**Hand-over note: four-seat electric cart with a camera kit**

The customer runs golf resorts and also supplies carts to teams that develop self-driving software. They want an electric golf cart that a person drives, with three cameras that watch the way ahead and feed a laptop beside the driver. The cart does not steer or brake by itself. They expect 15,000 a year.

- **People and goods:** four adults, 180 kg on the front places and 180 kg on the rear ones. The rear must also serve for goods. A rear step takes 900 N. Riders pull at the roof's edge with 200 N.
- **Driving:** 48 V, to suit their charging sheds. At least 25 km/h on the flat, 30 km on a charge, and a 20 % slope fully laden, where it must also park.
- **Controls:** the brake pedal must stand 890 N, and the steering 30 N m at the wheel.
- **Room:** at most 3,000 mm long, 1,400 wide and 2,100 high, for sheds and gates. It must turn within 6.5 m and stand 100 mm clear of the ground. With batteries it may weigh 550 kg.
- **Wheels:** interchangeable with their stock: 18 x 8.50-8 tyres, four 1/2-20 studs on a 101.6 mm circle.
- **Cameras:** USB, 34 mm wide and 40 high, M4 threads above and below. They look right, ahead and left from at least 800 mm up. The kit goes on a 1/4-20 tripod thread and must leave no holes in the body.
- **Surroundings:** sun, rain, sprinklers and fertiliser. Riders want shelter, but air in the heat.

Price: middle of the market; cost counts, but so does a long life.

We are a vehicle builder with our own machining, press, welding, paint and assembly shops. Outside we can call on foundries, forges, moulders, upholsterers, and makers of gears, springs, composites and electronics.

---

**What the cart has to survive**

I plan for 500 kg empty and 360 kg of people and goods, so 860 kg. Rolling resistance at 2 % is 169 N. On a 20 % slope the wheels must push 860 × 9.81 × (0.196 + 0.02) = 1,820 N, which is 415 N m at a rolling radius of 228 mm. For bumps I take 3 g.

The rear axle gets the worst of it. Batteries and riders sit far back, and I estimate 330 kg on each rear wheel fully laden. The tyres are rated at 370.

**Where half a tonne of cart goes**

At 250 N mean pull and 70 % efficiency, 30 km takes 3.0 kWh. Six 8 V, 170 Ah lead-acid batteries hold 8.2 kWh, but at the 50 A or so of driving they give only about two thirds of that, so a day uses over half. Lithium cells would save some 90 kg, but the mass limit doesn't need that and the price does not favour it.

The batteries weigh 6 × 29 = 174 kg and stand in a well under the front seat, between the axles. Three abreast measure 549 mm, and this sets the main rails 610 mm apart inside. Further forward the rails close in, because at full lock the front tyres reach within about 160 mm of the centre line.

**Rails that pass both axles**

Each rail is one 6061 tube, 50 × 70 × 4, with five bends. Steel tube of 2 mm wall would weigh about 17 kg a pair against 11, and would need protection inside against fertiliser water.

The worst case is two riders in front and nobody behind, as weight behind the rear axle relieves the rail. The moment is then about 700 N m:

- With 16,300 mm³ the tube sees 43 MPa, or 129 at 3 g.
- At the hole for the battery bearer (14,200 mm³, 650 N m) it is 137 MPa at 3 g, against a yield of 240.
- Beside the last weld it is 110 MPa, against perhaps 170.

These strengths exist only in temper T6, which won't take the bends. The tube is therefore bent and welded in T4, aged with its brackets on, and drilled last.

**One motor, two gear stages**

Two hub motors would each need over 200 N m from standstill. One 2.4 kW motor on a geared rear axle costs less.

The stages 17:58 and 18:65 give 12.3 to 1. At 4,430 rpm the wheels turn at 360 rpm, which is 31 km/h. The axle gives 80 N m continuously and 540 at peak, against about 50 needed on the flat and 415 on the slope. A bevel differential lets the wheels turn at different speeds.

The gears and shafts of both stages are of 16MnCr5, hobbed and case-hardened. The layshaft's bearing beside both gears is a 6304, as up to 7 kN falls on it at peak and a 6004 is rated for 5 static. The case halves are die-cast, which the volume pays for, and ribbed because they carry the axle's bending.

**Springs that also locate the wheels**

In front, one transverse leaf of glass composite is spring and lower link for both sides; A-arms guide the top. Coil springs would need two more arms. At the rear, two steel leaves of 56 × 10 carry and locate the axle, at about 106 N/mm each. Dampers and rubber stops work at all four corners.

**Steering and pedals sized by people**

The wheel makes three turns for 170 mm of rack travel, so 30 N m gives 3.3 kN at the rack before losses; I estimate 2 kN is needed at standstill. The shafts have a fine 36-tooth spline so that their necks stay 16.5 thick. There 30 N m makes 34 MPa, and C45 yields in shear at about 196. The pinion's neck is only 13 thick and sees 70, or 77 with the upper joint's angle.

A steel beam on two posts, bolted to the rails, holds the column and the front roof struts. A moulded dashboard alone could not take a driver who climbs in by the wheel.

The brake pedal multiplies 890 N by 187/36 to 4.6 kN. A rocking equaliser shares it between two cables to drum brakes. The lever is 8 mm S355. At its narrow part it bends with 93 MPa and, as the tread stands to one side, twists with 112, together about 215 MPa. A pawl on the pedal holds the parking brake, since the motor cannot hold the cart.

With a slack cable the lever would run on to the end of its slot in the plastic floor, which 890 × 187/61 = 2.7 kN would crush. A 5 mm plate of S355 inside the pedal tray catches it 2 mm before that. There the force is 890 × 187/43 = 3.9 kN, and it bends the plate with 58 N m between the two cheeks that also carry the pivot. Half the plate's height, with the tray's wall welded behind it, takes this with about 180 MPa.

**Seats, roof and rear deck**

The front cushion's 18 mm plywood spans the battery hatch on rubber feet. Two riders of 900 N bend it with about 180 N m, or 7 MPa, and it sags some 10 mm. Its pins lie in open hooks, so it tips or lifts off the batteries.

The rear seat flips over about a hinge: cushion up for riders, or steel deck up for goods. With riders, the seat's own 2 mm deck lies on six rubber feet on the fixed deck. Held only by its hinge straps and the two feet near the sides, it would see up to 140 MPa under 900 N on each of its two places, and yield at 3 g. So two more feet stand under each rider, 470 mm from the other rider's. One rider midway between them makes about 180 MPa at 3 g.

The fixed deck is 2 mm steel too, and alone would see about 260 MPa under 180 kg of goods on one spot in its middle. Two 35 mm square tubes of 2 mm wall are therefore welded across under it, and the riders' feet stand over them. At 3 g the goods press with 5.3 kN and make 1,330 N m. The tubes and 200 mm of the sheet alone would take this with about 200 MPa, against a yield of 235.

Roof struts and posts are 25 mm square steel tube. The upper windscreen pane folds down for air. Body panels and roof are injection moulded, mostly in polypropylene, with draft and cored bosses. The roof needs a very large press, but at 15,000 a year that beats forming and trimming sheet.

**A camera bar without holes in the body**

On the roof the cameras would sway with the struts. I put them on the cowl: a sticky gel pad carries a foot, an arm with two clamped pivots, and a block with the tripod thread. Two aluminium plates grip the cameras from below and above. Cameras, plates and block weigh about 0.8 kg and, stretched out level with the arm, load the lower clamp with about 1 N m.

**Leads that follow moving parts**

Cables of 21 mm² join the batteries, controller and motor, with slack for the axle's travel. A harness runs under the floor to the pedal sensor, the dash and the lamp, which a 12 V converter feeds. Key and tow switch can each open the main contactor. The brake cables' sheaths end in adjusters in the cross member. The cameras' USB leads run over the cowl to the laptop, which powers them.

**Building and mending it**

Frame first, then front suspension and rack. The rear axle is built on the bench and hung under the frame. Underbodies, pedals, column, batteries and electrics follow, then rear body, seats, front body, roof and cameras; wheels come last. For service the front cushion comes off, and the electrical plate stands behind the batteries.

**Check against the brief**

- **Step:** met at its middle, about 116 MPa against 235; a foot on its rear edge is to be tested.
- **Front places:** to be tested; the plywood holds, but its feet stand on the plastic body.
- **Rear places and goods:** the decks hold at 3 g, with about 180 MPa in the seat's deck under riders and 200 in the fixed deck under 180 kg of goods on one spot in its middle. The 5 mm supports under them, each on two M8 bolts in its rail, are still to be worked out. Single heavy pieces belong on the fixed deck.
- **Roof pull, 200 N:** to be tested, as the roof must spread it over two uprights. A front strut then sees about 150 MPa and moves some 18 mm.
- **Speed:** met, 31 km/h. **20 % slope:** met for short climbs, 540 against 415 N m; a long one, at five times the continuous torque, would overheat the motor, so its maker must say how long it bears that. **Parking on it:** to be tested.
- **30 km on a charge:** to be tested; the sum leaves some reserve, which is to be worked out for aged batteries.
- **48 V:** met.
- **Steering, 30 N m:** met in the shafts, 77 MPa against 196; arms and ball studs are to be worked out for 3.3 kN on one wheel. **Pedal, 890 N:** met, 215 MPa against 355; with a slack cable the steel stop takes the lever ahead of the floor.
- **Size:** met: about 2,680 long, 1,200 wide (under 1,300 at full lock) and 1,855 high.
- **Turning circle:** met, about 5.4 m: 2 × (1.66/sin 43° + 0.24).
- **Ground clearance:** met empty, 113 mm under the gear case; fully laden the tyres squash, so that is to be tested. If they give more than 13 mm, the case's flange must shrink and the brake levers and their cable lugs, at 114 mm, must stand higher.
- **Mass:** not certain yet; the target budget is 467 kg and my tally 500 against 550, to be weighed.
- **Wheels and tripod thread:** met, four 1/2-20 studs on 101.6 mm and 1/4-20. **Camera height:** met, 921 mm. **Views:** met, 32° right, ahead and 42° left. **No holes in the body:** met; the pad's grip in heat and the arm's clamps are to be tested.
- **Weather and long life:** to be tested. The cameras stand in the rain and need a cover, which isn't in the model yet.
- **Price:** not costed.

Weak spots that stay open:

- Fully laden, the rear springs use 14 of their 18 mm before the rubber stops touch; lower stops or stiffer springs are needed.
- A 3 g bump then brings the rear wheel bearings to about 11 kN, their static rating. A 6306 in a larger housing would bear 16.
- The camera arm must be tilted forward before the windscreen folds.
- Turned up for goods, the seat's own deck bears 90 kg spread over it, with about 190 MPa at 3 g. Under 180 kg on one spot in its middle it would see about 250 at rest and yield, so a label, still to be added, must send heavy pieces to the fixed deck. If the customer won't have that, this deck must be stiffened.

design.py (build123d, millimetres) builds the pieces and their assembly, and ends with product, the parts list, where each made piece names the folder of its shop programs. Part 1 of 6:

FILE: design.py
"""Four-seat 48 V golf cart with a three-camera perception kit. Front axle at y = 0, rear toward +y, driver's side at +x."""

import contextlib
import functools
import math

from build123d import *


X, Y, Z = Vector(1, 0, 0), Vector(0, 1, 0), Vector(0, 0, 1)
SIDES = (1, -1)  # left, right
CUT, KEEP = Mode.SUBTRACT, Mode.INTERSECT
FAR = 1500  # reach of a cutter that trims a whole panel
PITCH = {4: 0.7, 5: 0.8, 6: 1, 6.35: 1.25, 8: 1.25, 10: 1.5, 12: 1.75, 16: 2}
PILOT, WOOD_PILOT, PASS = 3.7, 3.4, 5.5  # holes for a 4.8 tapping screw
RIVET_NUTS = {6: (9, 14), 8: (11, 16)}  # hole, length as set
SLEEVE_D, RAIL_SLEEVE_D = 11, 16  # sleeves that keep a bolt from crushing a tube: each goes in by one wall and stops on the other

# Wheels: 18 x 8.50-8 tyres on 8 x 7 rims, four 1/2-20 UNF studs on a 101.6 circle
WHEELBASE, FRONT_TRACK, REAR_TRACK = 1664, 880, 980
TYRE_R, TYRE_W, BEAD_R, RIM_HALF, RIM_T = 228, 212, 101.6, 89, 2.5
AXLE_Z = TYRE_R
TREAD_PITCHES, TREAD_GROOVES, TREAD_SWING, GROOVE_W, SIPE_W, SIDEWALL_RIBS = 36, (15, 44, 73), 5, 5, 4, (134, 176)
STUD_D, STUD_L, STUD_PCD, WHEEL_PILOT, NUT_SEAT, NUT_CONE, WHEEL_NUT_L = 12.7, 38, 101.6, 62, 15, 60, 15
COVER_SPOKES = 10

# Frame: 6061 rails with five bends, a bolted I-beam and welded brackets
RAIL_W, RAIL_H, RAIL_WALL, RAIL_BEND = 50, 70, 4, 210
RAIL_Z, RAIL_NOSE_X, RAIL_X, RAIL_TAIL_Z = 260, 125, 330, 330
RAIL_TOP, RAIL_BOTTOM, RAIL_INSIDE = RAIL_Z + RAIL_H / 2, RAIL_Z - RAIL_H / 2, RAIL_X - RAIL_W / 2
RAIL_PATH = [(RAIL_NOSE_X, -152, RAIL_Z), (RAIL_NOSE_X, 265, RAIL_Z), (RAIL_X, 500, RAIL_Z), (RAIL_X, 1350, RAIL_Z), (RAIL_X, 1640, 410), (RAIL_X, 1856, RAIL_TAIL_Z), (RAIL_X, 2110, RAIL_TAIL_Z)]
BEAM_Y, BEAM_W, BEAM_T = 790, 40, 5
CLEAT_BOLTS = [(RAIL_INSIDE - 25, RAIL_Z + dz) for dz in (-13, 13)]
OUTRIGGER, OUTRIGGER_Y, OUTRIGGER_X, SILL_BOLT_X = (40, 50, 3, 4), (600, 705, 815, 1230), 532, 514  # box tubes under the edge of the floor and the sills

# Body
SKIN, UNDER, POD_WALL = 3.5, 4, 4.2  # walls of the panels, the underbodies and the rear body
FLOOR_Z, FLOOR_HALF, MAT_T = RAIL_TOP + UNDER, 490, 4
COWL_Z, COWL_EDGE_Y, NOSE_CENTRE_Y = 560, 262, 330
SHELF_Z = COWL_Z - SKIN
COWL_ROWS = [(535, -186, 466), (560, -173, 463), (600, -149, 459), (650, -112, 451), (700, -66, 436), (745, -16, 412), (790, 44, 368), (825, 110, 308), (850, 185, 236), (866, 262, 160), (872, 305, 110)]  # height, nose, half width
COWL_FULLNESS, BROW_Z, BROW_DEPTH, HOOD_HALF, HOOD_RISE, HOOD_PANEL_DEPTH = 3.5, 742, 14, 215, 7, 3
BROW = [(500, 400), (500, 276), (432, 188, 80), (359, 61, 300), (257, -10, 150), (210, -62, 40), (210, -300)]  # seen from above
HOOD_PANEL = [(225, 22, 10), (338, 92, 60), (372, 138, 12), (344, 168, 20), (215, 122, 10)]  # sunk beside the hood
BADGE_AT, BADGE_LEAN, BADGE_W, BADGE_H, BADGE_T = (0, -90, 655), 27, 394, 58, 1.5
FASCIA_ROWS = [(370, -150, 551), (415, -222, 549.5), (448, -261, 548), (475, -277, 546), (498, -273, 541), (520, -256, 531), (541, -229, 510), (554, -198, 486), (COWL_Z, -175, 466)]
FASCIA_FULLNESS, FASCIA_CREST_Z = 3.6, 482
FASCIA_SEAM = [(152, 580), (196, 522, 110), (228, 455, 190), (252, 360)]
FRONT_ARCH = [(-242, 447, 40), (-160, 491, 280), (-50, 514, 260), (70, 512, 190), (190, 450, 150), (246, 360)]
SILL_X, SILL_Z, SILL_LEAN, SILL_END_Y = 549, 213, 0.06, 1322
SILL = [(179, 561, 8), (230, 460, 190), (248, 385, 150), (340, SILL_Z, 35), (SILL_END_Y, SILL_Z, 14), (SILL_END_Y, 304, 14), (452, 304, 45), (372, 470, 300), (312, 561, 50)]
WALL_HALF = 462  # the front underbody between the struts
FOOTWELL = [(-300, SHELF_Z), (384, SHELF_Z, 14), (398, 400, 40), (502, 250), (502, 100), (-300, 100)]
POD_Y, BODY_HALF, BODY_END_Y, BODY_LOW_Z, BODY_DRAFT = 845, 516, 1950, 338, 1.5
SEAT_Z, DECK_Z, RAMP_Y, BODY_EDGE = 608, 716, (1330, 1450), 26
FLARE = [(SILL_END_Y + 2, 120), (SILL_END_Y + 6, 335, 40), (1525, 574, 170), (1895, 582, 170), (1990, 440, 80), (2004, 120)]
REAR_ARCH = [(1372, SILL_Z), (1405, 320, 200), (1540, 500, 170), (1835, 504, 170), (1935, 365)]
FLARE_LEVELS = [(528, 1), (542, 11), (554, 29), (562, 52), (564, 66)]
WELL_HALF, WELL_Y, WELL_Z, LEDGE_HALF, LEDGE_Y = 274, (893, 1470), 180, 380, 1250  # battery well
BAG_HALF, BAG_Y, BAG_Z = 380, 1895, RAIL_TAIL_Z + RAIL_H / 2 + UNDER  # bag well
DASH_ROWS = [(COWL_EDGE_Y + 4, 452, 868), (285, 456, 886), (320, 458, 894), (380, 458, 893), (500, 457, 868)]  # y, half width, height
DASH_FACE = [(200, 500), (200, 1000), (332, 1000), (392, 668, 25), (478, 662, 16), (484, 500)]
CUP_X, CUP_Y, CUP_D = (-270, -180, -90, 0), 436, 64  # cup holders
ROOF_LENGTH, ROOF_WALL, ROOF_AT, ROOF_TILT = 2030, 4.4, (0, 1385, 1738), 1.8
ROOF_RIB_X, ROOF_RIB_W, ROOF_LEVELS = (-339, -113, 113, 339), 176, [(-3, 0), (38, 0.7), (50, 5), (59, 16), (66, 42), (69, 80)]
BUMPER_ROWS = [(-122, 154.5, 217, 344, 8), (-160, 154, 220, 343.5, 12), (-228, 147, 240, 342, 20), (-250, 141, 248, 339, 22), (-259, 130, 258, 330, 16)]  # y, half width, bottom, top, corner
LAMP_Y, LAMP_Z, LED_PITCH, LED_COLUMNS = -124, 394, 35, 7
LAMP_ROWS = [(0, 212, 180, 47), (80, 180, 163, 45.5), (100, 142, 136, 43), (104, 128, 124, 37)]  # forward, half width above and below, half height

# Canopy struts, posts and seat rails: 25 square steel tube
TUBE, TUBE_WALL, STRUT_X, POST_X = 25, 2, 475, 492
ROOF_HALF = POST_X + 1.5 * TUBE + ROOF_WALL + 0.6
STRUT_KNEE, STRUT_LEAN, STRUT_KICK, STRUT_UP, STRUT_DOWN, STRUT_BEND = (112, 795), 21, 40, 1016, 410, 170
SCREEN_HALF, SCREEN_T, SCREEN_OFF, SCREEN_FOLD, SCREEN_DROP = 480, 4, 16, 455, 381
SIDE_PANEL, SIDE_PANEL_T = (-546, -300, 586, 917), 5
MIRROR_W, MIRROR_H, MIRROR_UP, MIRROR_TURN = 140, 165, (850, 775), (112, -115)

# Seats: board, foam and vinyl; half width, half depth, height
BOARD_T, VINYL, HEM_FLARE = 18, 1, 0.7
CUSHIONS = {"front": (492, 236, 100), "rear": (470, 168, 120), "back": (468, 140, 84)}
SEAT_Y, SEAT_LIFT, BACK_Y, BACK_Z = 1090, 12.7, 1530, 1040
SEAT_AXIS, SEAT_SWING, STRAP_X, STRAP_W, STRAP_T, STRAP_L, STRAP_HOLES = (842, SEAT_Z + SEAT_LIFT / 2), 60, (440, 402.5), 30, 3, 90, (50, 76)  # hooks and pins of the front cushion, which lifts off the batteries
SEAT_FEET = [(430, 180), (430, 0), (345, -195)]  # from the front cushion's middle; the foremost stands over the tub's wall and keeps the riders' weight off the hook
HIP_AT, HIP_LEAN, HIP_DEPTH = (512, 0, 600), 6, 30
HIP_OUT = [(838, 4, 14), (1200, 22, 200), (1345, 100, 80), (1450, 322, 50), (1110, 286, 260), (905, 140, 300)]
HIP_IN = [(925, 58, 14), (1185, 76, 160), (1305, 138, 50), (1368, 266, 18), (1128, 240, 220), (966, 126, 120)]
FRAME_X, FRAME_T = POST_X + TUBE / 2, 4  # side plates of the rear seat kit
BED_Z, BED_T, BED_LIP, BED_Y, FLIP_Y, FLIP_HALF, FLIP_AXIS = 788, 2, 38, (1625, 1972), (2016, 2362), 498, (2000, 790.5)
DECK_RIB, DECK_RIB_Y = (35, 35, 2, 3), (1755, 1845)  # square tubes across under the fixed deck
DECK_FEET = [(440, BED_Y[0] + 60), *((235, y) for y in DECK_RIB_Y)]  # the inner ones stand over the ribs, under the riders
ARM_X, ARM_Z, ARM_Y, STEP_Z = FRAME_X + FRAME_T + TUBE / 2, 1050, 2280, RAIL_TAIL_Z + RAIL_H / 2 + TUBE

STRONG_BEND = 1.5  # inside radius of S355, in thicknesses
FIT = 0.012  # a bearing's rotating ring sits this tight

# Pivots: M10 bolts in plastic bushes
PIVOT_W, BUSH_D, PIVOT_TUBE_D, PIVOT_TUBE_L, CLEVIS_T, CLEVIS_EYE, CLEVIS_W = 60, 22, 28, 56, 5, 35, 36
EYE_W, FORK_T, FORK_W, FORK_EYE, FORK_OVER = 25, 3, 30, 30, 13  # damper eyes and their forks
FORK_GRIP = EYE_W + 0.4 + 2 * FORK_T
WASHER_T, LARGE_WASHER_T = 1.6, 2
WASHERS = {5: 1, 6: WASHER_T, 8: WASHER_T, 16: 5}
LEAF_W, LEAF_T, FRONT_LEAF_T, LEAF_CAMBER = 56, 10, 11, 10  # the empty cart presses the camber of a rear leaf flat
LEAF_ROOT_X, LEAF_BOLT_X, LEAF_PIP, LEAF_TAPER, LEAF_NIP = 50, 28, 12, (110, 7), 0.5  # the clamps stop short of the saddle by the nip

# Front suspension and steering
TOWER_T, TOWER_HALF, TOWER_Y, GUSSET_X = 4, RAIL_NOSE_X + RAIL_W / 2, (-121.5, 185), 85
KINGPIN_X, KINGPIN_D, KINGPIN_L, KINGPIN_THREAD, BARREL = 310, 20, 84, 25, (50, 40)
KING_LEAN, CASTER = 8, 4  # a trail of 16 and a scrub radius of 98: the wheels come back to straight by themselves
ARM_SPREAD, ARM_T, ARM_FORK = 54, 8, 102
ARM_SPACER = (10.5, 16, 2 * (ARM_SPREAD - CLEVIS_T) - PIVOT_W - 0.2)  # bore, outside, length; it takes the pivot bolt's pull between an arm's two clevises
ARM_IN = (RAIL_NOSE_X, RAIL_TOP + TOWER_T + CLEVIS_EYE)
WEB_TILT = math.degrees(math.asin(math.cos(math.radians(KING_LEAN)) * math.sin(math.radians(CASTER))))  # of a kingpin against the plane across the cart
KNUCKLE_LEAN = math.atan(math.tan(math.radians(KING_LEAN)) / math.cos(math.radians(CASTER)))  # of a kingpin, seen from the front
KNUCKLE_HALF = KINGPIN_L / 2 * math.cos(math.radians(WEB_TILT)) + CLEVIS_EYE
ARM_OUT, LEAF_OUT = ((KINGPIN_X - s * KNUCKLE_HALF * math.sin(KNUCKLE_LEAN), AXLE_Z + s * KNUCKLE_HALF * math.cos(KNUCKLE_LEAN)) for s in SIDES)
DAMPER_TOP = (120, SHELF_Z - UNDER - TOWER_T - FORK_EYE)
FRONT_TRAVEL, REAR_TRAVEL = (-9, 10.5), (-2.8, 5.6)  # degrees of the arms: 60 at the wheel
JOUNCE, BUMP_STOP = (32, 22), (50, 60)  # rubber stops on the front dampers' rods and on the rear axle: diameter, height
HUB_X, HUB_FLANGE, HUB_FLANGE_T = (372, 452), 128, 10
HUB_SPACER = (26, 32, HUB_X[1] - HUB_X[0] - 24)  # bore, outside, length
RACK_Y, RACK_Z, RACK_HALF, RACK_TRAVEL, PINION_X = 130, 330, 195, 85, 50
STEERING_BALL, STUD_DROP, STEERING_ARM_W, STEERING_ARM_T = (4, 117, 96), 32, 20, 15
COLUMN_X, COLUMN_LEAN, COLUMN_L, JOINT_Y, JOINT_Z, STEERING_TURNS = 235, 42, 640, 357, 642, 3
COLUMN_D, COLUMN_ENDS, WHEEL_D, WHEEL_GRIP = 54, (80, 590), 356, 28
BRACKET_SECTION, BRACKET_LEAN, BRACKET_L, FOOT_T, PAD_T = (30, 50, 3, 4), 30, 250, 8, 10  # the box tube that holds the column

# Scuttle: a steel beam on two posts under the shelf, which carries the column and the front struts
SCUTTLE_Y, SCUTTLE_SECTION, SCUTTLE_HALF, SCUTTLE_END_T, SCUTTLE_TOP = 339, (50, 40, 2, 4), 448.5, 8, SHELF_Z - UNDER
STAY_SECTION, STAY_FOOT, STAY_BOLT_OFF = (40, 40, 2, 4), (100, 48, 8), 37
COLUMN_BOLTS, COLUMN_FOOT = [(246, SCUTTLE_Y - 17), (306, SCUTTLE_Y - 17), (306, SCUTTLE_Y + 17)], (232, 320, SCUTTLE_Y - 31, SCUTTLE_Y + 31)
STRUT_SPACER_D, DECK_SLEEVE_D = 20, 14  # steel sleeves that lead a bolt's force through a plastic wall

# Pedals
PEDAL_X, PEDAL_Y, PEDAL_LEAN, PEDAL_L, PEDAL_T, PEDAL_SWING, PEDAL_PIN = (235, 120), 570, 8, 215, 8, 25, 36  # brake, accelerator
LEVER_BOSS, LEVER_WAIST, LEVER_HALF, TREADS = 26, (12, 44), 16, {"brake": (120, 64), "accelerator": (72, 110), "park": (48, 36)}
TRAY_X, TRAY_Y, TRAY_Z, TRAY_T, TRAY_LIP = (76, 278), (532, 643), 200, 3, 38
PEDAL_Z = TRAY_Z + TRAY_T + CLEVIS_EYE
PEDAL_SLOT = [PEDAL_Y + s * (LEVER_HALF / math.cos(a) + 0.1) + (FLOOR_Z - PEDAL_Z) * math.tan(a) for s, a in ((-1, math.radians(PEDAL_LEAN - PEDAL_SWING)), (1, math.radians(PEDAL_LEAN)))]  # its ends stop the levers, save that a steel stop catches the pressed brake pedal
PEDAL_STOP = (PIVOT_W - 0.1, 60, 5)  # width, height, thickness
PEDAL_STOP_Z = PEDAL_Z + (PEDAL_Y - TRAY_Y[0] - TRAY_T - PEDAL_STOP[2] - 0.1 - LEVER_HALF / math.cos(math.radians(PEDAL_SWING - PEDAL_LEAN))) / math.tan(math.radians(PEDAL_SWING - PEDAL_LEAN))  # its upper edge meets the lever
CHEEK_Z, CHEEK_NOTCH = (221, 280), (564, 258)  # the notch lets the fork's pin in
TRAY_SCREWS = [(x, y) for x in (92, 252) for y in (TRAY_Y[0] - 25, TRAY_Y[1] + 25)]
PAWL_Z, PAWL_T, PAWL_SWING, PAWL_TAIL, PAWL_ANCHOR, PARK_TREAD = 145, 4, 5, 18, 80, (37, 246)
PAWL_X = -PEDAL_T / 2 - WASHER_T - PAWL_T  # a washer lies between lever and pawl
PARK_ANGLES, HOOK_ANGLE, CATCH_R, CATCH_DEPTH, CATCH_Y, CATCH_FOOT = (18, 21, 24), 30, 119, 4, (476, 528), 50
CATCH_BOLTS = [(PEDAL_X[0] + PAWL_X - dx, TRAY_Y[0] - 25) for dx in (18, 35)]
KICK_AT, KICK_SLEEVE, KICK_TAB = (50, 113), (6.4, 20, 14), (95, 14)  # a sleeve on the pawl's tail, and the tab of the accelerator that presses it down
ROD_D, FORK_SLOTS, RETURN_SPRING, CABLE_SPREAD = 8, (32, 16), 60, 20
SPRING_ROOMS = {"outer": (19, 24), "inner": (12.4, 16)}  # two springs on each rod: either one brings its pedal back
SENSOR_Z, SENSOR_BODY, SENSOR_LUG, PLUNGER_D, PLUNGER_STROKE = 276, (26, 46), (20, 5), 8, (-1, 16)

# Transaxle. Its frame: x back, y up, z along the axle to the left
HELIX, STAGE_1, STAGE_2 = 15, (2, 17, 58), (2.5, 18, 65)  # module, pinion, wheel: 12.3 to 1
STAGE_1_X, STAGE_2_X, GEAR_W, PINION_W = 83, 108, (18, 24), (20, 25)
SMALL_SPLINE, LARGE_SPLINE, SPLINE_ANGLE, HOB_NECK = (1.5, 10), (1.25, 17), 25, 14
MOTOR_OFF, MOTOR_ANGLE, MOTOR_D, MOTOR_L, MOTOR_PCD = 150, 100, 170, 265, 124
CASE_X, CASE_SPLIT, CASE_WALL, CASE_FLANGE, CASE_RIB, MOTOR_PILOT = (46, 223), 130, 5, 6, (4, 36), (38, 3)
LAY_BEARING = "6304"  # at the layshaft's right end, next to both its gears
DIFF_X, DIFF_BORE, DIFF_PCD, BEVEL = 158, 98, 124, (4.5, 14, 10)
AXLE_TUBE, AXLE_WALL, TUBE_END_X, FLANGE_W, FLANGE_T, FLANGE_PCD = 50, 4, 422, 100, 8, 110
WHEEL_BEARING_X, WHEEL_BEARING, SHAFT_D, DRUM_BORE, DRUM_T = 437, "6206", 28, 160, 6
SPRING_EYE, SHACKLE_TOP, SHACKLE_Y = (1255, RAIL_BOTTOM - CLEVIS_EYE), (2000, RAIL_TAIL_Z - RAIL_H / 2 - CLEVIS_EYE), 2015
U_BOLT_X, REAR_DAMPER, SPRING_PLATE_T = 35, (255, WHEELBASE + 75), 6

# Electrics: six GC8 batteries and the plate behind them
BATTERY, PACK_X, PACK_Y, PACK_GAP, HOLD_X = (181, 264, 283), (184, 0, -184), 1175, 14, (-92, 92)
BEARER = (60, 40, 5)  # the channel under the pack
PANEL_HALF, PANEL_Z, PANEL_T, PANEL_OFF = (240, 96), 594, 3, 10
PANEL_SCREWS = [(x, y) for x in (-212, 212) for y in (-78, 78)]
MOTOR_WAYS, DRAINS, DASH_WAY, HARNESS_X, HARNESS_Z = [(-150, 470), (-100, 470), (-50, 470)], [(200, 1456), (-200, 1456)], (60, 295), 40, 470

# Camera kit
CAMERA_FOOT, CAMERA_SLOPE, CAMERA_LINK = (-66, 40, 791.6), 32.5, ((-22, 800), (-26, 876))
BAR_AT, BAR_HALF, BAR_T, BAR_GAP = (-62, -26, 898), (100, 28), 3, 40
CAMERAS = [(-64, -32, 34), (2, 0, 62), (66, 42, 58)]  # place on the bar, turn to the left, lens length


# ---------------------------------------------------------------- sketches and features


def top(z=0):
    return Plane.XY.offset(z)


def side(x=0):
    """A plane along the cart: its coordinates are y and z, its normal +x."""
    return Plane.YZ.offset(x)


def front(y=0):
    """A plane that faces forward: its coordinates are x and z, its normal -y."""
    return Plane.XZ.offset(-y)


def place(at=(0, 0, 0), z=Z, x=None):
    """A position whose z axis points along z."""
    z = Vector(z).normalized()
    x = Vector(x) if x is not None else Y if abs(z.X) > 0.9 else X
    return Location(Plane(Vector(at), x - z * x.dot(z), z))


def polar(r, angle):
    return r * math.cos(math.radians(angle)), r * math.sin(math.radians(angle))


def circle_of(count, r, start=0):
    return [polar(r, start + 360 * k / count) for k in range(count)]


def both(half):
    """An outline from its half at +u."""
    return [*half, *((-c[0], *c[1:]) for c in reversed(half) if c[0])]


def oblong(u0, u1, v0, v1, r=0):
    return [(u0, v0, r), (u1, v0, r), (u1, v1, r), (u0, v1, r)]


def hexagon(flats):
    return circle_of(6, flats / math.sqrt(3))


def profile(corners, plane=Plane.XY, inset=0):
    """A sketch through corners (u, v, radius), drawn in by inset."""
    points = [Vector(*c[:2]) for c in corners]
    if sum(a.cross(b).Z for a, b in zip(points, points[1:] + points[:1])) < 0:
        corners, points = corners[::-1], points[::-1]
    ends, edges = [], []
    for k, p in enumerate(points):
        a, b = (p - points[k - 1]).normalized(), (points[(k + 1) % len(points)] - p).normalized()
        turn = math.atan2(a.cross(b).Z, a.dot(b))
        p += Z.cross(a + b) * (inset / (1 + a.dot(b)))
        r = corners[k][2] if len(corners[k]) > 2 else 0
        r = max(r - inset * math.copysign(1, turn), 1) if r else 0
        run = r * math.tan(abs(turn) / 2)
        ends.append((p - a * run, p + b * run, a))
    for (start, end, way), after in zip(ends, ends[1:] + ends[:1]):
        if (end - start).length > 1e-6:
            edges.append(Edge.make_tangent_arc(start, way, end))
        if (after[0] - end).length > 1e-6:
            edges.append(Edge.make_line(end, after[0]))
    return plane * Face(Wire(edges))


def strip(path, t, r, plane=Plane.XY):
    """The section of a bent sheet: one face follows path, the metal lies to its left, and r is the inside radius."""
    points = [Vector(*p) for p in path]
    near, far = [], []
    for k, p in enumerate(points):
        a = (p - points[k - 1] if k else points[1] - p).normalized()
        b = (points[k + 1] - p).normalized() if k + 1 < len(points) else a
        q, turn = p + Z.cross(a + b) * (t / (1 + a.dot(b))), a.cross(b).Z
        radii = (0, 0) if abs(turn) < 1e-6 else (r + t, r) if turn > 0 else (r, r + t)
        near.append((p.X, p.Y, radii[0]))
        far.append((q.X, q.Y, radii[1]))
    return profile(near + far[::-1], plane)


def prism(corners, plane, depth, inset=0):
    return Solid.extrude(profile(corners, plane, inset), plane.z_dir * depth)


def across(corners, inset=0, half=FAR):
    """A side outline drawn right across the cart."""
    return prism(corners, side(-half), 2 * half, inset)


def hollowed(levels, wall):
    """The levels (height, inset) of the room inside a pillow."""
    out = []
    for k, (h, inset) in enumerate(levels):
        a, b = levels[max(k - 1, 0)], levels[min(k + 1, len(levels) - 1)]
        way = Vector(b[0] - a[0], b[1] - a[1]).normalized()
        out.append((h - wall * (way.Y if 0 < k < len(levels) - 1 else 1), inset + wall * way.X))
    return out


def pillow(corners, plane, levels, wall=0, way=None):
    """A loft of one outline through levels (height, inset), along the plane's normal or along way; with wall, the room inside it."""
    return Solid.make_loft([profile(corners, Plane(plane.origin + (way or plane.z_dir) * h, plane.x_dir, plane.z_dir), inset).outer_wire() for h, inset in hollowed(levels, wall)], True)


def crown(base, height, r, draft=1.5, steps=5):
    """Levels that rise from base with draft and roll over with radius r."""
    lean, way = abs(height - base) - r, math.copysign(1, height - base)
    lean *= math.tan(math.radians(draft))
    return [(base, 0), *((height - way * r * (1 - math.sin(a)), lean + r * (1 - math.cos(a))) for a in (k * math.pi / 2 / steps for k in range(steps + 1)))]


def rod(d, at, along, length, draft=0):
    """A cylinder from at; with draft, a cone that narrows along its way."""
    plane = Plane(place(at, along))
    return Solid.make_cone(d / 2, d / 2 - length * math.tan(math.radians(draft)), length, plane) if draft else Solid.make_cylinder(d / 2, length, plane)


def block(x0, x1, y0, y1, z0, z1):
    return Solid.make_box(abs(x1 - x0), abs(y1 - y0), abs(z1 - z0), Plane((min(x0, x1), min(y0, y1), min(z0, z1))))


def holes(d, points, along, depth):
    """Cuts a hole from each point in the piece being built."""
    add([rod(d, p, along, depth) for p in points], mode=CUT)


def tapped(d, points, along, depth):
    """Cuts blind tapped holes, the tap drill going three pitches further, in the piece being built."""
    r, deep = (d - PITCH[d]) / 2, depth + 3 * PITCH[d]
    add([place(p, along) * spun([(0, 0), (d / 2, 0), (d / 2, depth), (r, depth), (r, deep), (0, deep + 0.6 * r)]) for p in points], mode=CUT)


def lathe(section, mode=Mode.ADD):
    """Revolves a half section (r, z, radius) about z in the piece being built."""
    revolve(profile(section, Plane.XZ), Axis.Z, mode=mode)


def spun(section):
    return Solid.revolve(profile(section, Plane.XZ), 360, Axis.Z)


def ramp(value, width):
    """A soft step from 0 to 1."""
    t = min(max(value / width + 0.5, 0), 1)
    return t * t * (3 - 2 * t)


def bend_along(path, radius, section):
    """Sweeps section(plane) through the corners of path, with bends of radius, in the piece being built."""
    points = [Vector(p) for p in path]
    ways = [(b - a).normalized() for a, b in zip(points, points[1:])]
    plane = Plane(points[0], ways[0].cross(ways[1]).cross(ways[0]), ways[0])
    for corner, a, b in zip(points[1:], ways, ways[1:]):
        angle = a.get_angle(b)
        start = corner - a * (radius * math.tan(math.radians(angle / 2)))
        if (start - plane.origin).length > 1e-6:
            extrude(section(plane), (start - plane.origin).length, dir=a)
        plane = Plane(start, plane.x_dir, a)
        axis = Axis(start + a.cross(b).normalized().cross(a) * radius, a.cross(b))
        revolve(section(plane), axis, angle)
        plane = Plane(axis.position + (start - axis.position).rotate(Axis((0, 0, 0), axis.direction), angle), plane.x_dir.rotate(Axis((0, 0, 0), axis.direction), angle), b)
    extrude(section(plane), (points[-1] - plane.origin).length, dir=ways[-1])


# ---------------------------------------------------------------- body panels
# A moulding is its outer form less what the core of its mould shapes.


def nose(rows, fullness, count, wall=0, relief=None, points=24):
    """A loft of level U-shaped sections (height, nose, half width); with wall, the room inside it."""
    spine, wires = Edge.make_spline([Vector(r) for r in rows]), []
    for k in range(count + 1):
        z, y, half = spine.position_at(k / count)
        rise, back, narrow = spine.tangent_at(k / count)
        slope = (math.atan2(rise, back) + math.atan2(rise, -narrow)) / 2
        drop = wall if k in (0, count) else wall * math.cos(slope)
        n, rim = fullness - 0.7 * bool(relief) * (k / count) ** 2, []
        for c, s in (polar(1, 180 * j / points) for j in range(points + 1)):
            reach = (abs(c) ** n + abs(s) ** n) ** (-1 / n)
            p = Vector(half * c * reach, NOSE_CENTRE_Y - (NOSE_CENTRE_Y - y) * s * reach, z)
            out = Vector(math.copysign(abs(c) ** (n - 1), c) / half, -abs(s) ** (n - 1) / (NOSE_CENTRE_Y - y)).normalized()
            rim.append(p + out * ((relief(p) if relief else 0) - wall * math.sin(slope)) - Z * drop)
        wires.append(Wire([Edge.make_spline(rim, parameters=list(range(points + 1))), Edge.make_line(rim[-1], rim[0])]))
    return Solid.make_loft(wires)


def bosses(points, along, length, d=8.4, bore=PILOT):
    """Cored screw bosses, each from its free end."""
    return [rod(d, p, along, length, -0.6) - rod(bore + 0.1, p, along, length, 0.5) for p in points]


def hood_relief(p):
    """The raised middle of the hood."""
    return HOOD_RISE * ramp(HOOD_HALF - 0.25 * (p.Z - 700) - abs(p.X), 45) * ramp(p.Z - 700, 70) * ramp(845 - p.Z, 50)


def scoop_relief(p):
    """The floor of the scoop under each brow, which runs out toward the badge."""
    return 5 - (BROW_DEPTH + 5) * ramp(abs(p.X) - 270 + 0.8 * (p.Z - 640), 150)


BADGE = Plane(BADGE_AT, X, (0, *polar(1, 180 - BADGE_LEAN)))
COWL_SCREWS = [(s * x, y) for s in SIDES for x, y in ((228, -136), (318, -95))]
DASH_SCREWS = [(-262, 348), (102, 348)]


@functools.cache
def cowl_form(wall=0):
    recess = pillow(both([(216, -48, 5), (200, 110, 5)]), BADGE, [(-wall, -wall / 3), (60, -60 - 1.4 * wall)])
    skin, brows = nose(COWL_ROWS, COWL_FULLNESS, 24, wall, hood_relief, 72), pillow(both(BROW), top(BROW_Z), [(-260, wall - 13), (160, wall + 8)])
    scoops = block(-FAR, FAR, -280, 300, 500, BROW_Z + 30) - brows - nose(COWL_ROWS, COWL_FULLNESS, 12, wall, scoop_relief)
    panels = Part() + [pillow([(s * x, *rest) for x, *rest in HOOD_PANEL], top(BROW_Z), [(0, 3 - wall), (120, -3 - wall)]) for s in SIDES] - Pos(0, 0, -HOOD_PANEL_DEPTH) * skin
    return skin - scoops - panels - recess


def cowl_cores():
    room = cowl_form(SKIN) - bosses([(x, y, COWL_Z - 2) for x, y in COWL_SCREWS], Z, 50)
    return [room, across([(-FAR, 0), (-FAR, COWL_Z), (COWL_EDGE_Y, COWL_Z), (COWL_EDGE_Y + 4, 900), (FAR, 900), (FAR, 0)])]


def make_cowl():
    with BuildPart() as cowl:
        add(cowl_form())
        add(cowl_cores(), mode=CUT)
    return cowl.part


def make_badge():
    with BuildPart() as badge:
        extrude(profile(oblong(-BADGE_W / 2, BADGE_W / 2, -BADGE_H / 2, BADGE_H / 2, 3)), BADGE_T)
    return badge.part


def fascia_form():
    return nose(FASCIA_ROWS, FASCIA_FULLNESS, 12) - across([*FASCIA_SEAM, (400, 360), (400, 580)])


def fascia_cores():
    below = across([(-FAR, 0), (-FAR, FRONT_ARCH[0][1]), *FRONT_ARCH, (FAR, 360), (FAR, 0)])
    opening = pillow(both([(420, 320), (390, 40, 90), (250, -105, 120)]), top(COWL_Z - 20), [(0, 0), (30, 1)])
    return [nose(FASCIA_ROWS, FASCIA_FULLNESS, 12, SKIN), below, opening, *(rod(PASS, (x, y, COWL_Z - 8), Z, 12) for x, y in COWL_SCREWS)]


def make_fascia():
    with BuildPart() as fascia:
        add(fascia_form())
        add(fascia_cores(), mode=CUT)
    return fascia.part


PILLAR_SCREW, SILL_SCREWS, SILL_BOLT_Y = (292, 458), [(540, 262), (760, 262)], OUTRIGGER_Y[2:]
SILL_SPACER = (6.4, 16, 28)  # bore, outside, length


def sill_shell(wall=0):
    face = Plane((SILL_X + SILL_LEAN * SILL_Z, 0, 0), Y, (1, 0, SILL_LEAN))
    return pillow(SILL, face, [(-70, -1), (-20, 0), (-11, 3), (-4, 9), (0, 19)], wall, X)


def pillar_cup(wall=0):
    return rod(21 - 2 * wall, (WALL_HALF + 0.5 + wall, *PILLAR_SCREW), X, 90, -1)


def sill_form():
    return sill_shell() + (pillar_cup() & block(400, FLOOR_HALF + 20, 0, FAR, 0, FAR)) - pillar_cup(SKIN) - rod(PASS, (400, *PILLAR_SCREW), X, 80)


def sill_cores():
    ribs = [pillow(oblong(y - 1.2, y + 1.2, 200, 315), side(560), [(0, -0.1), (-64, 0.4)]) for y in (652, 950, 1100)]
    ribs += [prism([(FLOOR_HALF - 1, y + d - 0.9), (560, y + d - 1.55), (560, y + d + 1.55), (FLOOR_HALF - 1, y + d + 0.9)], top(RAIL_TOP), 20) for y in OUTRIGGER_Y for d in (-12, 0, 12)]  # they stand on the outriggers
    room = sill_shell(SKIN) - bosses([(FLOOR_HALF - 1, y, z) for y, z in SILL_SCREWS], X, 70, bore=4) - ribs
    return [room - pillar_cup(), prism([(300, 0), (FLOOR_HALF, 0), (FLOOR_HALF, 474), (FLOOR_HALF + 5, 484), (FLOOR_HALF + 5, 600), (300, 600)], front(FAR), FAR) - pillar_cup()]


def make_left_sill():
    with BuildPart() as sill:
        add(sill_form())
        add(sill_cores(), mode=CUT)
        holes(6.6, [(SILL_BOLT_X, y, SILL_Z - 2) for y in SILL_BOLT_Y], Z, 8)
    return sill.part


def mirrored(piece):
    with BuildPart() as other:
        add(piece)
        mirror(about=Plane.YZ, mode=Mode.REPLACE)
    return other.part


def make_right_sill():
    return mirrored(make_left_sill())


def along_strut(length, x=STRUT_X):
    """A point on a front strut's centre line, above (+) or below (-) its knee."""
    y, z = polar(abs(length), 90 - STRUT_LEAN if length > 0 else STRUT_KICK - 90)
    return Vector(x, STRUT_KNEE[0] + y, STRUT_KNEE[1] + z)


STRUT_BOLTS = (-335, -395)
FLOOR_SCREWS = [(s * RAIL_X, y) for s in SIDES for y in (650, 820)]
SHELF_SCREWS = [(s * 50, -40) for s in SIDES]


def front_underbody_shell(wall=0):
    nose_plan = both([(WALL_HALF, 520), (WALL_HALF, 215, 60), (449, 130, 200), (440, -5, 150), (335, -132, 150), (150, -165, 500)])
    bulkhead = pillow(nose_plan, top(200), [(0, -2.6 + wall), (400, 1 + wall)]) & across(FOOTWELL, wall)
    floor = pillow(oblong(-FLOOR_HALF, FLOOR_HALF, 362, 900, 12), top(200), [(0, wall - 0.56), (FLOOR_Z - 200 - wall, 0.34 + wall)])
    return bulkhead + floor


def front_underbody_form():
    countersinks = [Pos(x, y, FLOOR_Z) * spun([(0, 1), (7.8, 1), (3.3, -3.5), (3.3, -6), (0, -6)]) for x, y in FLOOR_SCREWS + TRAY_SCREWS]
    return front_underbody_shell() - across([(POD_Y + 2, 400), (POD_Y + 8, 200), (1000, 200), (1000, 400)]) - countersinks


def front_underbody_cores():
    ribs = [pillow(oblong(x - 1.5, x + 1.5, 480, 766), top(FLOOR_Z), [(0, 0), (-45, 0.5)]) for x in (-230, -120, 0)]
    notches = [pillow(oblong(s * FLOOR_HALF - 12, s * FLOOR_HALF + 12, y - 21, y + 21), top(RAIL_TOP), [(0, 0), (-60, -1)]) for s in SIDES for y in OUTRIGGER_Y[:3]]
    window = pillow(oblong(*COLUMN_FOOT, 6), top(SCUTTLE_TOP - 1), [(0, -1.2), (8, -1)])
    below = across([(-FAR, 0), (-FAR, 542), (225, 542, 40), (270, 440, 60), (372, 240), (FAR, 240), (FAR, 0)])
    slots = [pillow(oblong(x - 6, x + 6, PEDAL_SLOT[0] - 2 * (x == PEDAL_X[0]), PEDAL_SLOT[1], 2), top(RAIL_TOP - 2), [(0, -0.1), (8, 0)]) for x in PEDAL_X]
    shaft = pillow(oblong(152, 212, 256, 318, 20), top(SHELF_Z - 8), [(0, 0), (12, 0.4)])
    through = [(PASS, (x, y, SHELF_Z)) for x, y in COWL_SCREWS + DASH_SCREWS] + [(6.6, (x, y, SHELF_Z)) for x, y in SHELF_SCREWS] + [(6.6, (x, y, FLOOR_Z)) for x, y in CATCH_BOLTS] + [(16, (*DASH_WAY, SHELF_Z))]
    return [front_underbody_shell(UNDER) - ribs, below, shaft, window, *notches, *slots, *(rod(d, Vector(p) - Z * 6, Z, 9) for d, p in through)]


def make_front_underbody():
    with BuildPart() as underbody:
        add(front_underbody_form())
        add(front_underbody_cores(), mode=CUT)
        for s in SIDES:
            holes(STRUT_SPACER_D + 1, [along_strut(d, s * 470) for d in STRUT_BOLTS], -s * X, 20)
            holes(PASS, [(s * 470, *PILLAR_SCREW)], -s * X, 20)
            holes(PASS, [(s * 495, y, z) for y, z in SILL_SCREWS], -s * X, 15)
    return underbody.part


def make_floor_mat():
    with BuildPart() as mat:
        with BuildSketch():
            add(profile(both([(FLOOR_HALF - 1, POD_Y), (FLOOR_HALF - 1, 470, 10)])))
            for x in PEDAL_X:
                add(profile(oblong(x - 9, x + 9, PEDAL_SLOT[0] - 8, PEDAL_SLOT[1] + 6, 6)), mode=CUT)
            add(profile(oblong(PEDAL_X[0] - CATCH_FOOT - 8, PEDAL_X[0], 440, CATCH_Y[1] + 8, 4)), mode=CUT)
        extrude(amount=MAT_T)
    return mat.part


@functools.cache
def pod(inset=0, gap=0):
    """The seat pod and rear deck, drawn in by inset (and by gap more at the sides)."""
    grow = (BODY_LOW_Z - 100) * math.tan(math.radians(BODY_DRAFT)) - inset - gap
    with BuildPart() as form:
        extrude(profile(both([(BODY_HALF, BODY_END_Y, 150), (BODY_HALF, POD_Y, 75)]), top(100), -grow), DECK_Z, taper=BODY_DRAFT)
        add(across([(700, 0), (700, SEAT_Z), (RAMP_Y[0], SEAT_Z, 60), (RAMP_Y[1], DECK_Z, 90), (2100, DECK_Z), (2100, 0)], inset), mode=KEEP)
        walls = [f for f in form.faces() if abs(f.normal_at().Z) < 0.1]
        fillet([e for e in form.edges() if e.bounding_box().min.Z > 500 and sum(any(e.is_same(w) for w in f.edges()) for f in walls) == 1], BODY_EDGE - inset)
    return form.part


def pocket(half, y0, y1, z, wall=0, r=30):
    return pillow(oblong(-half, half, y0, y1, r), top(z), [(-wall, 6 - wall / 2), (6 - wall / 2, -wall), (600, -11 - wall)])


def wells(wall=0):
    return [pocket(WELL_HALF + 6, WELL_Y[0], WELL_Y[1], WELL_Z, wall, 14), pocket(LEDGE_HALF, WELL_Y[0] + 22, LEDGE_Y, FLOOR_Z, wall), pocket(BAG_HALF, BAG_Y, 2200, BAG_Z, wall)]


def flare(wall=0):
    levels = [(x - wall * inset / 66, inset + wall) for x, inset in FLARE_LEVELS]
    return Solid.make_loft([profile(FLARE, side(x), inset).outer_wire() for x, inset in [(-x, inset) for x, inset in levels[::-1]] + levels], True)


LEDGE_SCREWS = [(s * RAIL_X, y, z) for s in SIDES for y, z in ((950, FLOOR_Z), (1190, FLOOR_Z), (1960, BAG_Z))]
FRAME_BOLT_X, FRAME_BOLT_Y = 462, (1530, 1660, 1790)
STRAP_SCREWS = [(s * STRAP_X[0], SEAT_AXIS[0] + d) for s in SIDES for d in STRAP_HOLES]
POD_FITTINGS = {"direction": (60, 540, 22), "charge": (-120, 500, 25)}  # x, z, hole


def on_pod(x, z):
    """A place on the front of the seat pod, its z axis outward."""
    return place((x, POD_Y + (z - BODY_LOW_Z) * math.tan(math.radians(BODY_DRAFT)), z), (0, *polar(1, 180 - BODY_DRAFT)))


def rear_underbody_form():
    return pod(POD_WALL, 1) + flare() - wells()


def rear_underbody_cores():
    below = across([(0, 0), (0, 305), (SILL_END_Y + 1, 305), (SILL_END_Y + 2.5, SILL_Z), *REAR_ARCH, (2300, REAR_ARCH[-1][1]), (2300, 0)])
    through = [(6.6, p) for p in LEDGE_SCREWS] + [(DECK_SLEEVE_D + 0.5, (s * FRAME_BOLT_X, y, DECK_Z - POD_WALL)) for s in SIDES for y in FRAME_BOLT_Y] + [(PASS, (x, y, SEAT_Z - POD_WALL)) for x, y in STRAP_SCREWS]
    through += [(9, (x, PACK_Y, WELL_Z)) for x in HOLD_X] + [(12, (x, y, WELL_Z)) for x, y in DRAINS]
    spans = [(WELL_Y[0] + 6, PACK_Y - BEARER[0] / 2 - 1), (PACK_Y + BEARER[0] / 2 + 1, WELL_Y[1] - 6)]
    ribs = [pillow(oblong(x + dx - 1.4, x + dx + 1.4, *span), top(WELL_Z - 1), [(0, 0), (-33, 0.35)]) for x in PACK_X for dx in (-46, 46) for span in spans]  # two under each battery
    return [pod(POD_WALL + UNDER, 1) + flare(UNDER) - wells(UNDER) - ribs, below - wells(UNDER) - ribs, *(rod(d, Vector(p) - Z * 6, Z, 8) for d, p in through)]


# The rear underbody is moulded in two parts and welded on a hot plate; the whole floor of the battery well lies in the front one
TUB_PAN = block(-WELL_HALF - 26, WELL_HALF + 26, LEDGE_Y, WELL_Y[1] + 30, 0, WELL_Z + 60)
TUB_SEAM = across([(SILL_END_Y - 12, 0), (SILL_END_Y - 12, 800), (0, 800), (0, 0)]) + TUB_PAN


def tub_holes():
    """(diameter, place) of the holes in the front walls of the battery tub, each drilled against the place's z axis."""
    fittings = [hole for x, z, _ in POD_FITTINGS.values() for hole in ((30, on_pod(x, z)), (12, place((x, WELL_Y[0] + 5, z), Y)))]
    return [*fittings, (22, place((HARNESS_X, WELL_Y[0] + 5, HARNESS_Z), Y))]


def underbody_holes():
    return [(6.6, PANEL * Pos(x, y, 2 - PANEL_OFF)) for x, y in PANEL_SCREWS] + [(25, place((x, WELL_Y[1] - 5, z), -Y)) for x, z in MOTOR_WAYS]


def make_battery_tub():
    with BuildPart() as tub:
        add(rear_underbody_form() & TUB_SEAM)
        add(rear_underbody_cores(), mode=CUT)
        add([at * rod(d, (0, 0, 0), -Z, 20) for d, at in tub_holes()], mode=CUT)
    return tub.part


def make_rear_underbody():
    with BuildPart() as underbody:
        add(rear_underbody_form() - TUB_SEAM)
        add(rear_underbody_cores(), mode=CUT)
        add([at * rod(d, (0, 0, 0), -Z, 20) for d, at in underbody_holes()], mode=CUT)
    return underbody.part


def rear_body_cores():
    below = across([(0, 0), (0, BODY_LOW_Z), (1331, BODY_LOW_Z), *FLARE[2:4], (1981, 454), (2300, 454), (2300, 0)], -1)
    hatch = pillow(oblong(-WELL_HALF - 21, WELL_HALF + 21, POD_Y + 42, RAMP_Y[0] - 25, 40), top(SEAT_Z - 8), [(0, 0), (14, 0.5)])
    bag = pillow(oblong(-BAG_HALF - 14, BAG_HALF + 14, BAG_Y - 14, 2200, 40), top(400), [(0, -6), (330, 0)])
    through = [(DECK_SLEEVE_D + 0.5, (s * FRAME_BOLT_X, y, DECK_Z)) for s in SIDES for y in FRAME_BOLT_Y] + [(PASS, (x, y, SEAT_Z)) for x, y in STRAP_SCREWS]
    return [pod(POD_WALL), below, hatch, bag, *(rod(d, Vector(p) - Z * 6, Z, 9) for d, p in through)]


def make_rear_body():
    with BuildPart() as body:
        add(pod())
        add(rear_body_cores(), mode=CUT)
        for x, z, d in POD_FITTINGS.values():
            add(on_pod(x, z) * rod(d, (0, 0, 2), -Z, 8), mode=CUT)
    return body.part


def dash_shell(wall=0):
    wires = []
    for y, half, height in DASH_ROWS:
        rim = [Vector((half - wall) * math.copysign(abs(c) ** 0.68, c), y - 3 * bool(wall) * (y < 270), 520 + (height - 1.2 * wall - 520) * abs(s) ** 0.68) for c, s in (polar(1, a) for a in (0, 3, 12, 28, 45, 62, 78, 90, 102, 118, 135, 152, 168, 177, 180))]
        wires.append(Wire([Edge.make_spline(rim), Edge.make_line(rim[-1], rim[0])]))
    cups = [rod(CUP_D - 8 + 2 * wall, (x, CUP_Y, 595 - wall), Z, 80, -3) for x in CUP_X]
    trays = [pillow(oblong(x0, x1, 318, 440, 18), top(705), [(-wall, -wall), (220, -8 - wall)]) for x0, x1 in ((-290, -20), (10, 130))]
    wells = [rod(16 + 2 * wall, (x, y, SHELF_Z + 26 - wall), Z, 130, -0.7) for x, y in DASH_SCREWS]
    return (Solid.make_loft(wires, True) & across(DASH_FACE, wall)) - cups - trays - wells


DASH_SLOPE = Vector(0, DASH_FACE[2][1] - DASH_FACE[3][1], DASH_FACE[3][0] - DASH_FACE[2][0]).normalized()
KEY, LIGHT_SWITCH = (place((x, DASH_FACE[3][0] - 45 * DASH_SLOPE.Z, DASH_FACE[3][1] + 45 * DASH_SLOPE.Y), DASH_SLOPE) for x in (325, 375))
SIDE_PANEL_AT = place((0, *DASH_FACE[5]), (0, DASH_FACE[4][1] - DASH_FACE[5][1], DASH_FACE[5][0] - DASH_FACE[4][0]), -X)
SIDE_PANEL_SCREWS = [(400, 104), (330, 128)]


def dash_cores():
    column = pillow(oblong(COLUMN_X - 32, COLUMN_X + 64, 364, 520, 12), top(540), [(0, -2), (230, 0)])
    return [dash_shell(SKIN) - bosses([(x, y, SHELF_Z - 1) for x, y in DASH_SCREWS], Z, 25), block(-FAR, FAR, 0, FAR, 0, SHELF_Z), column]


def make_dash():
    with BuildPart() as dash:
        add(dash_shell())
        add(dash_cores(), mode=CUT)
        add([at * rod(22, (0, 0, 3), -Z, 10) for at in (KEY, LIGHT_SWITCH)], mode=CUT)
        add([SIDE_PANEL_AT * rod(PASS, (u, v, 2), -Z, 8) for u, v in SIDE_PANEL_SCREWS], mode=CUT)
    return dash.part


ROOF = Pos(ROOF_AT) * Rot(ROOF_TILT, 0, 0)

ROOF_BAR_Y, ROOF_BAR_Z, ROOF_BAR, ROOF_BOLT_Y = (-834, 280), 22, 190, (-80, 80)  # the first bolt also holds the strut or post
ROOF_EYE = (410, 12)  # two holes in the rear lip, for a rain cover


def canopy_shell(wall=0):
    plan = both([(ROOF_HALF, -ROOF_LENGTH / 2, 85), (ROOF_HALF, ROOF_LENGTH / 2, 110)])
    ribs = [pillow(oblong(x - ROOF_RIB_W / 2, x + ROOF_RIB_W / 2, -900, 900, 50), top(55), [(-7, -14), (0, -8), (28, 16), (33, 26), (35, 42)], wall) for x in ROOF_RIB_X]
    return pillow(plan, top(), ROOF_LEVELS, wall) + ribs


def canopy_cores():
    return [canopy_shell(ROOF_WALL), block(-FAR, FAR, -FAR, FAR, -200, 0)]


def make_canopy():
    with BuildPart() as canopy:
        add(canopy_shell())
        add(canopy_cores(), mode=CUT)
        for s in SIDES:
            holes(9, [(s * (ROOF_HALF + 2), y + dy, ROOF_BAR_Z) for y in ROOF_BAR_Y for dy in ROOF_BOLT_Y], -s * X, 10)
            holes(7, [(s * ROOF_EYE[0], ROOF_LENGTH / 2 + 2, ROOF_EYE[1])], -Y, 10)
    return canopy.part


BUMPER_BOLTS = [(-136, RAIL_Z + dz) for dz in (-14, 14)]


def bumper_shell(wall=0):
    rows = [(y + (wall if k == len(BUMPER_ROWS) - 1 else wall / 2 * (k > 1) + 2 * bool(wall) * (k == 0)), *rest) for k, (y, *rest) in enumerate(BUMPER_ROWS)]
    shell = Solid.make_loft([profile(oblong(-half, half, z0, z1, r), front(y), wall).outer_wire() for y, half, z0, z1, r in rows], True)
    return shell - [rod(16 + 2 * wall, (-200, BUMPER_ROWS[-1][0] - 4.5, z), X, 400) for z in (275, 294, 313)]


def bumper_cores():
    return [bumper_shell(UNDER), block(-FAR, FAR, BUMPER_ROWS[0][0] - 1, 0, 0, FAR)]


def make_bumper():
    with BuildPart() as bumper:
        add(bumper_shell())
        add(bumper_cores(), mode=CUT)
        for s in SIDES:
            holes(6.6, [(s * 160, y, z) for y, z in BUMPER_BOLTS], -s * X, 14)
    return bumper.part


# ---------------------------------------------------------------- lamp bar: z points forward, y up

LAMP = place((0, LAMP_Y, LAMP_Z), -Y)
LAMP_WALL, LAMP_BACK_T, REFLECTOR_Z, LAMP_BOARD_Z, LAMP_SOCKET = 2.5, 3, 96, 76, 16
LEDS = [(LED_PITCH * (k - (LED_COLUMNS - 1) / 2), s * 17) for s in SIDES for k in range(LED_COLUMNS)]
LAMP_BOARD_SCREWS = [(s * 2.5 * LED_PITCH, 0) for s in SIDES]
LAMP_SCREWS = [(s * 60, 0) for s in SIDES]


def lamp_outline(row):
    return both([(row[2], -row[3], 7), (row[1], row[3], 7)])


def lens_shell(wall=0):
    return Solid.make_loft([profile(lamp_outline(row), top(row[0] - (wall * (1, 0.4, 0.9, 1)[k])), wall).outer_wire() for k, row in enumerate(LAMP_ROWS)], True)


def lens_cores():
    return [lens_shell(LAMP_WALL), block(-FAR, FAR, -FAR, FAR, -100, 0.5)]


def make_lamp_lens():
    with BuildPart() as lens:
        add(lens_shell())
        add(lens_cores(), mode=CUT)
    return lens.part


def reflector_shell(wall=0):
    steps = [(124, REFLECTOR_Z, 36), (150, 66, 37.5), (168, 34, 39)]
    shell = Part() + [pillow(oblong(-half, half, -high, high, 4), top(-2 - wall), [(0, wall - 1.5), (z + 2, wall)]) for half, z, high in steps]
    cups = [pillow(oblong(x - 16, x + 16, y - 15.5, y + 15.5, 5), top(REFLECTOR_Z + 1), [(0, -1.2 * wall), (-15 - wall, 10 - wall / 2)]) for x, y in LEDS]
    wings = [rod(d + 2.4 * wall, (s * x, y, z + 1), -Z, d / 3 + wall, 35) for x, z, d in ((137.5, steps[1][1], 17), (159.5, steps[2][1], 10)) for s in SIDES for y in (-23, 0, 23)]
    return shell - cups - wings


def reflector_cores():
    posts = bosses([(x, y, LAMP_BOARD_Z + 1.6) for x, y in LAMP_BOARD_SCREWS], Z, 18, 5.4, 2.2)
    return [reflector_shell(2) - posts, block(-FAR, FAR, -FAR, FAR, -100, 0.5), *(rod(8, (x, y, 78), Z, 6, 1) for x, y in LEDS)]


def make_lamp_reflector():
    with BuildPart() as reflector:
        add(reflector_shell())
        add(reflector_cores(), mode=CUT)
    return reflector.part


def make_lamp_board():
    with BuildPart() as board:
        extrude(profile(oblong(-118, 118, -30, 30, 3)), 1.6)
        holes(3.2, [(x, y, 0) for x, y in LAMP_BOARD_SCREWS], Z, 2)
    return board.part


def lamp_back_form():
    return pillow(lamp_outline(LAMP_ROWS[0]), top(0.5 - LAMP_BACK_T), [(0, -2), (LAMP_BACK_T, -1.8)]) + bosses([(x, y, 14) for x, y in LAMP_SCREWS], -Z, 14)


def lamp_back_cores():
    return [block(-FAR, FAR, -FAR, FAR, -100, 0.5 - LAMP_BACK_T), rod(LAMP_SOCKET + 0.25, (0, 0, -5), Z, 8, 0.6), *(rod(PILOT + 0.15, (x, y, -5), Z, 22, 0.5) for x, y in LAMP_SCREWS)]


def make_lamp_back():
    with BuildPart() as back:
        add(lamp_back_form())
        add(lamp_back_cores(), mode=CUT)
    return back.part


# ---------------------------------------------------------------- struts, windscreen and mirrors

SCREEN = place(along_strut(1e-9, 0), (0, *polar(1, 180 - STRUT_LEAN)))  # y runs up the struts, z points forward
SCREEN_AXIS_Z = SCREEN_OFF + SCREEN_T + 8
SASH, SASH_SCREWS = (115, 420), (150, 385)
STRUT_PATH = [along_strut(-STRUT_DOWN, 0), along_strut(1e-9, 0), along_strut(STRUT_UP, 0)]
MIRROR_SCREWS = (-22, -52)


def square_tube(plane, w=TUBE, h=TUBE, wall=TUBE_WALL, r=3):
    outline = oblong(-w / 2, w / 2, -h / 2, h / 2, r)
    return profile(outline, plane) - profile(outline, plane, wall)


def sleeve_holes(centres, way=X):
    """Bolt holes through the square tube being built, opened for a sleeve in the wall toward way."""
    holes(9, centres, -way, TUBE)
    holes(SLEEVE_D, centres, way, TUBE)


def make_front_strut():
    with BuildPart() as strut:
        bend_along(STRUT_PATH, STRUT_BEND, square_tube)
        sleeve_holes([STRUT_TOP_BOLT, *(along_strut(d, 0) for d in STRUT_BOLTS)])
        add([SCREEN * rod(PILOT, (0, up + d, -TUBE), Z, TUBE) for up in MIRROR_UP for d in MIRROR_SCREWS], mode=CUT)
        add([SCREEN * rod(PILOT, (0, v, TUBE), -Z, TUBE) for v in SASH_SCREWS], mode=CUT)
    return strut.part


def on_roof(y):
    return (ROOF * Pos(0, y, ROOF_BAR_Z)).position


STRUT_TOP_BOLT, POST_TOP_BOLT = (on_roof(y + ROOF_BOLT_Y[0]) for y in ROOF_BAR_Y)
POST_Y, POST_BOLT_Z, POST_FOOT_Z = POST_TOP_BOLT.Y, (820, 1020), DECK_Z + 12


def make_rear_post():
    with BuildPart() as post:
        extrude(square_tube(top(POST_FOOT_Z)), POST_TOP_BOLT.Z + 14 - POST_FOOT_Z)
        sleeve_holes([(0, 0, z) for z in (*POST_BOLT_Z, POST_TOP_BOLT.Z)])
    return post.part


def make_canopy_bar():
    with BuildPart() as bar:
        extrude(square_tube(front(ROOF_BAR / 2)), ROOF_BAR)
        sleeve_holes([(0, y, 0) for y in ROOF_BOLT_Y])
    return bar.part


def make_lower_pane():
    with BuildPart() as pane:
        extrude(profile(both([(SCREEN_HALF + 4, SCREEN_FOLD - 2, 8), (SCREEN_HALF + 4, 105, 10), (458, 95, 10), (452, 12, 25), (365, 12, 60), (200, 66, 500)])), SCREEN_T)
        holes(PASS, [(s * STRUT_X, v, 0) for s in SIDES for v in SASH_SCREWS], Z, SCREEN_T)
    return pane.part


def make_upper_pane():
    with BuildPart() as pane:
        extrude(profile(both([(SCREEN_HALF - 8, SCREEN_FOLD - 2, 14), (SCREEN_HALF, SCREEN_FOLD - SCREEN_DROP, 30)])), SCREEN_T)
    return pane.part


HINGE_HALF, HINGE_KNUCKLES = 460, (-368, -184, 0, 184, 368)


def make_screen_hinge(moving):
    """One leaf of a clear hinge strip; x is its axis, and the leaves lie toward -y."""
    s = 1 if moving else -1
    with BuildPart() as leaf:
        add(block(-HINGE_HALF, HINGE_HALF, -26, -7.5, s * 5, s * 8))
        for x in HINGE_KNUCKLES:
            x0, x1 = (x - 90, x - 0.2) if moving else (x + 0.2, x + 90)
            add([rod(14, (x0, 0, 0), X, x1 - x0), block(x0, x1, -9, 0, s * 3, s * 8)])
        add(rod(5 if moving else 5.2, (-HINGE_HALF, 0, 0), X, 2 * HINGE_HALF), mode=Mode.ADD if moving else CUT)
    return leaf.part


SASH_SECTION = both([(12.6, TUBE / 2), (12.6, -12), (15.6, -12), (15.6, SCREEN_OFF)])


def make_sash():
    with BuildPart() as sash:
        extrude(profile(SASH_SECTION, front(SASH[1])), SASH[1] - SASH[0])
        holes(PASS, [(0, v, 20) for v in SASH_SCREWS], -Z, 10)
    return sash.part


LATCH_X, LATCH_SECTION = 387, [(48, 0), (88, 0), (88, 16), (72, 16), (72, 20.2), (76.5, 20.4), (71, 25), (58, 25)]  # its lip hooks over the folded pane
LATCH_CELLS = [[(52, 2.5), (65, 2.5), (56, 13)], [(57.5, 16), (68.5, 3), (68.5, 22), (60, 22)], [(71.5, 2.5), (82, 2.5), (71.5, 11.5)], [(85.5, 3.5), (85.5, 13.5), (74, 13.5)]]


def make_screen_latch():
    with BuildPart() as latch:
        extrude(profile(LATCH_SECTION, side(-27)), 54)
        extrude([profile(cell, side(-27)) for cell in LATCH_CELLS], 54, mode=CUT)
    return latch.part


CLIP_UP, CLIP_L = 785, 40
CLIP_SECTION = [(-TUBE / 2, TUBE / 2), (12.6, TUBE / 2), (12.6, 0), (17, 0), (17, 26), (8, 26), (1.5, 20.6), (6, 20.2), (6, SCREEN_OFF), (-TUBE / 2, SCREEN_OFF)]


def make_screen_clip():
    """The raised pane lies on it, under its lip; x points outboard."""
    with BuildPart() as clip:
        extrude(profile(CLIP_SECTION, front(CLIP_L / 2)), CLIP_L)
    return clip.part


def make_side_panel():
    x0, x1, z0, z1 = SIDE_PANEL
    with BuildPart() as panel:
        extrude(profile(oblong(-x1, -x0, z0 - DASH_FACE[5][1], z1 - DASH_FACE[5][1], 4)), SIDE_PANEL_T)
        holes(PASS, [(u, v, 0) for u, v in SIDE_PANEL_SCREWS], Z, SIDE_PANEL_T)
    return panel.part


MIRROR_OUT, MIRROR_EYE, MIRROR_DEPTH, MIRROR_BRACKET_T = 52, 45, 30, 3
MIRROR_SEAT, DISC_SPRINGS = 2.7, 2  # three disc springs in series, pressed from 2.55 to 2, hold the mirror with 220 N
MIRROR_OUTLINE = [(-MIRROR_W / 2, 0, 18), (-MIRROR_W / 2 + 8, -MIRROR_H, 28), (MIRROR_W / 2 - 8, -MIRROR_H, 28), (MIRROR_W / 2, 0, 18)]


def mirror_shell(wall=0):
    return pillow(MIRROR_OUTLINE, top(-11), [(0, 0), (20, 0.2), (26, 4), (MIRROR_DEPTH, 14)], wall)


def mirror_cores():
    ribs = [pillow(oblong(-80, 80, y - 0.9, y + 0.9), top(20), [(0, -0.1), (-26, 0.2)]) for y in (-50, -125)]
    return [mirror_shell(2.5) - ribs, block(-FAR, FAR, -FAR, FAR, -100, -10)]


def make_mirror_housing():
    with BuildPart() as housing:
        add(mirror_shell())
        add(mirror_cores(), mode=CUT)
        holes(6.6, [(s * MIRROR_EYE, 2, 2) for s in SIDES], -Y, 8)
    return housing.part


def make_mirror_glass():
    with BuildPart() as glass:
        extrude(profile(MIRROR_OUTLINE, top(-8), 3.6), 2)
    return glass.part
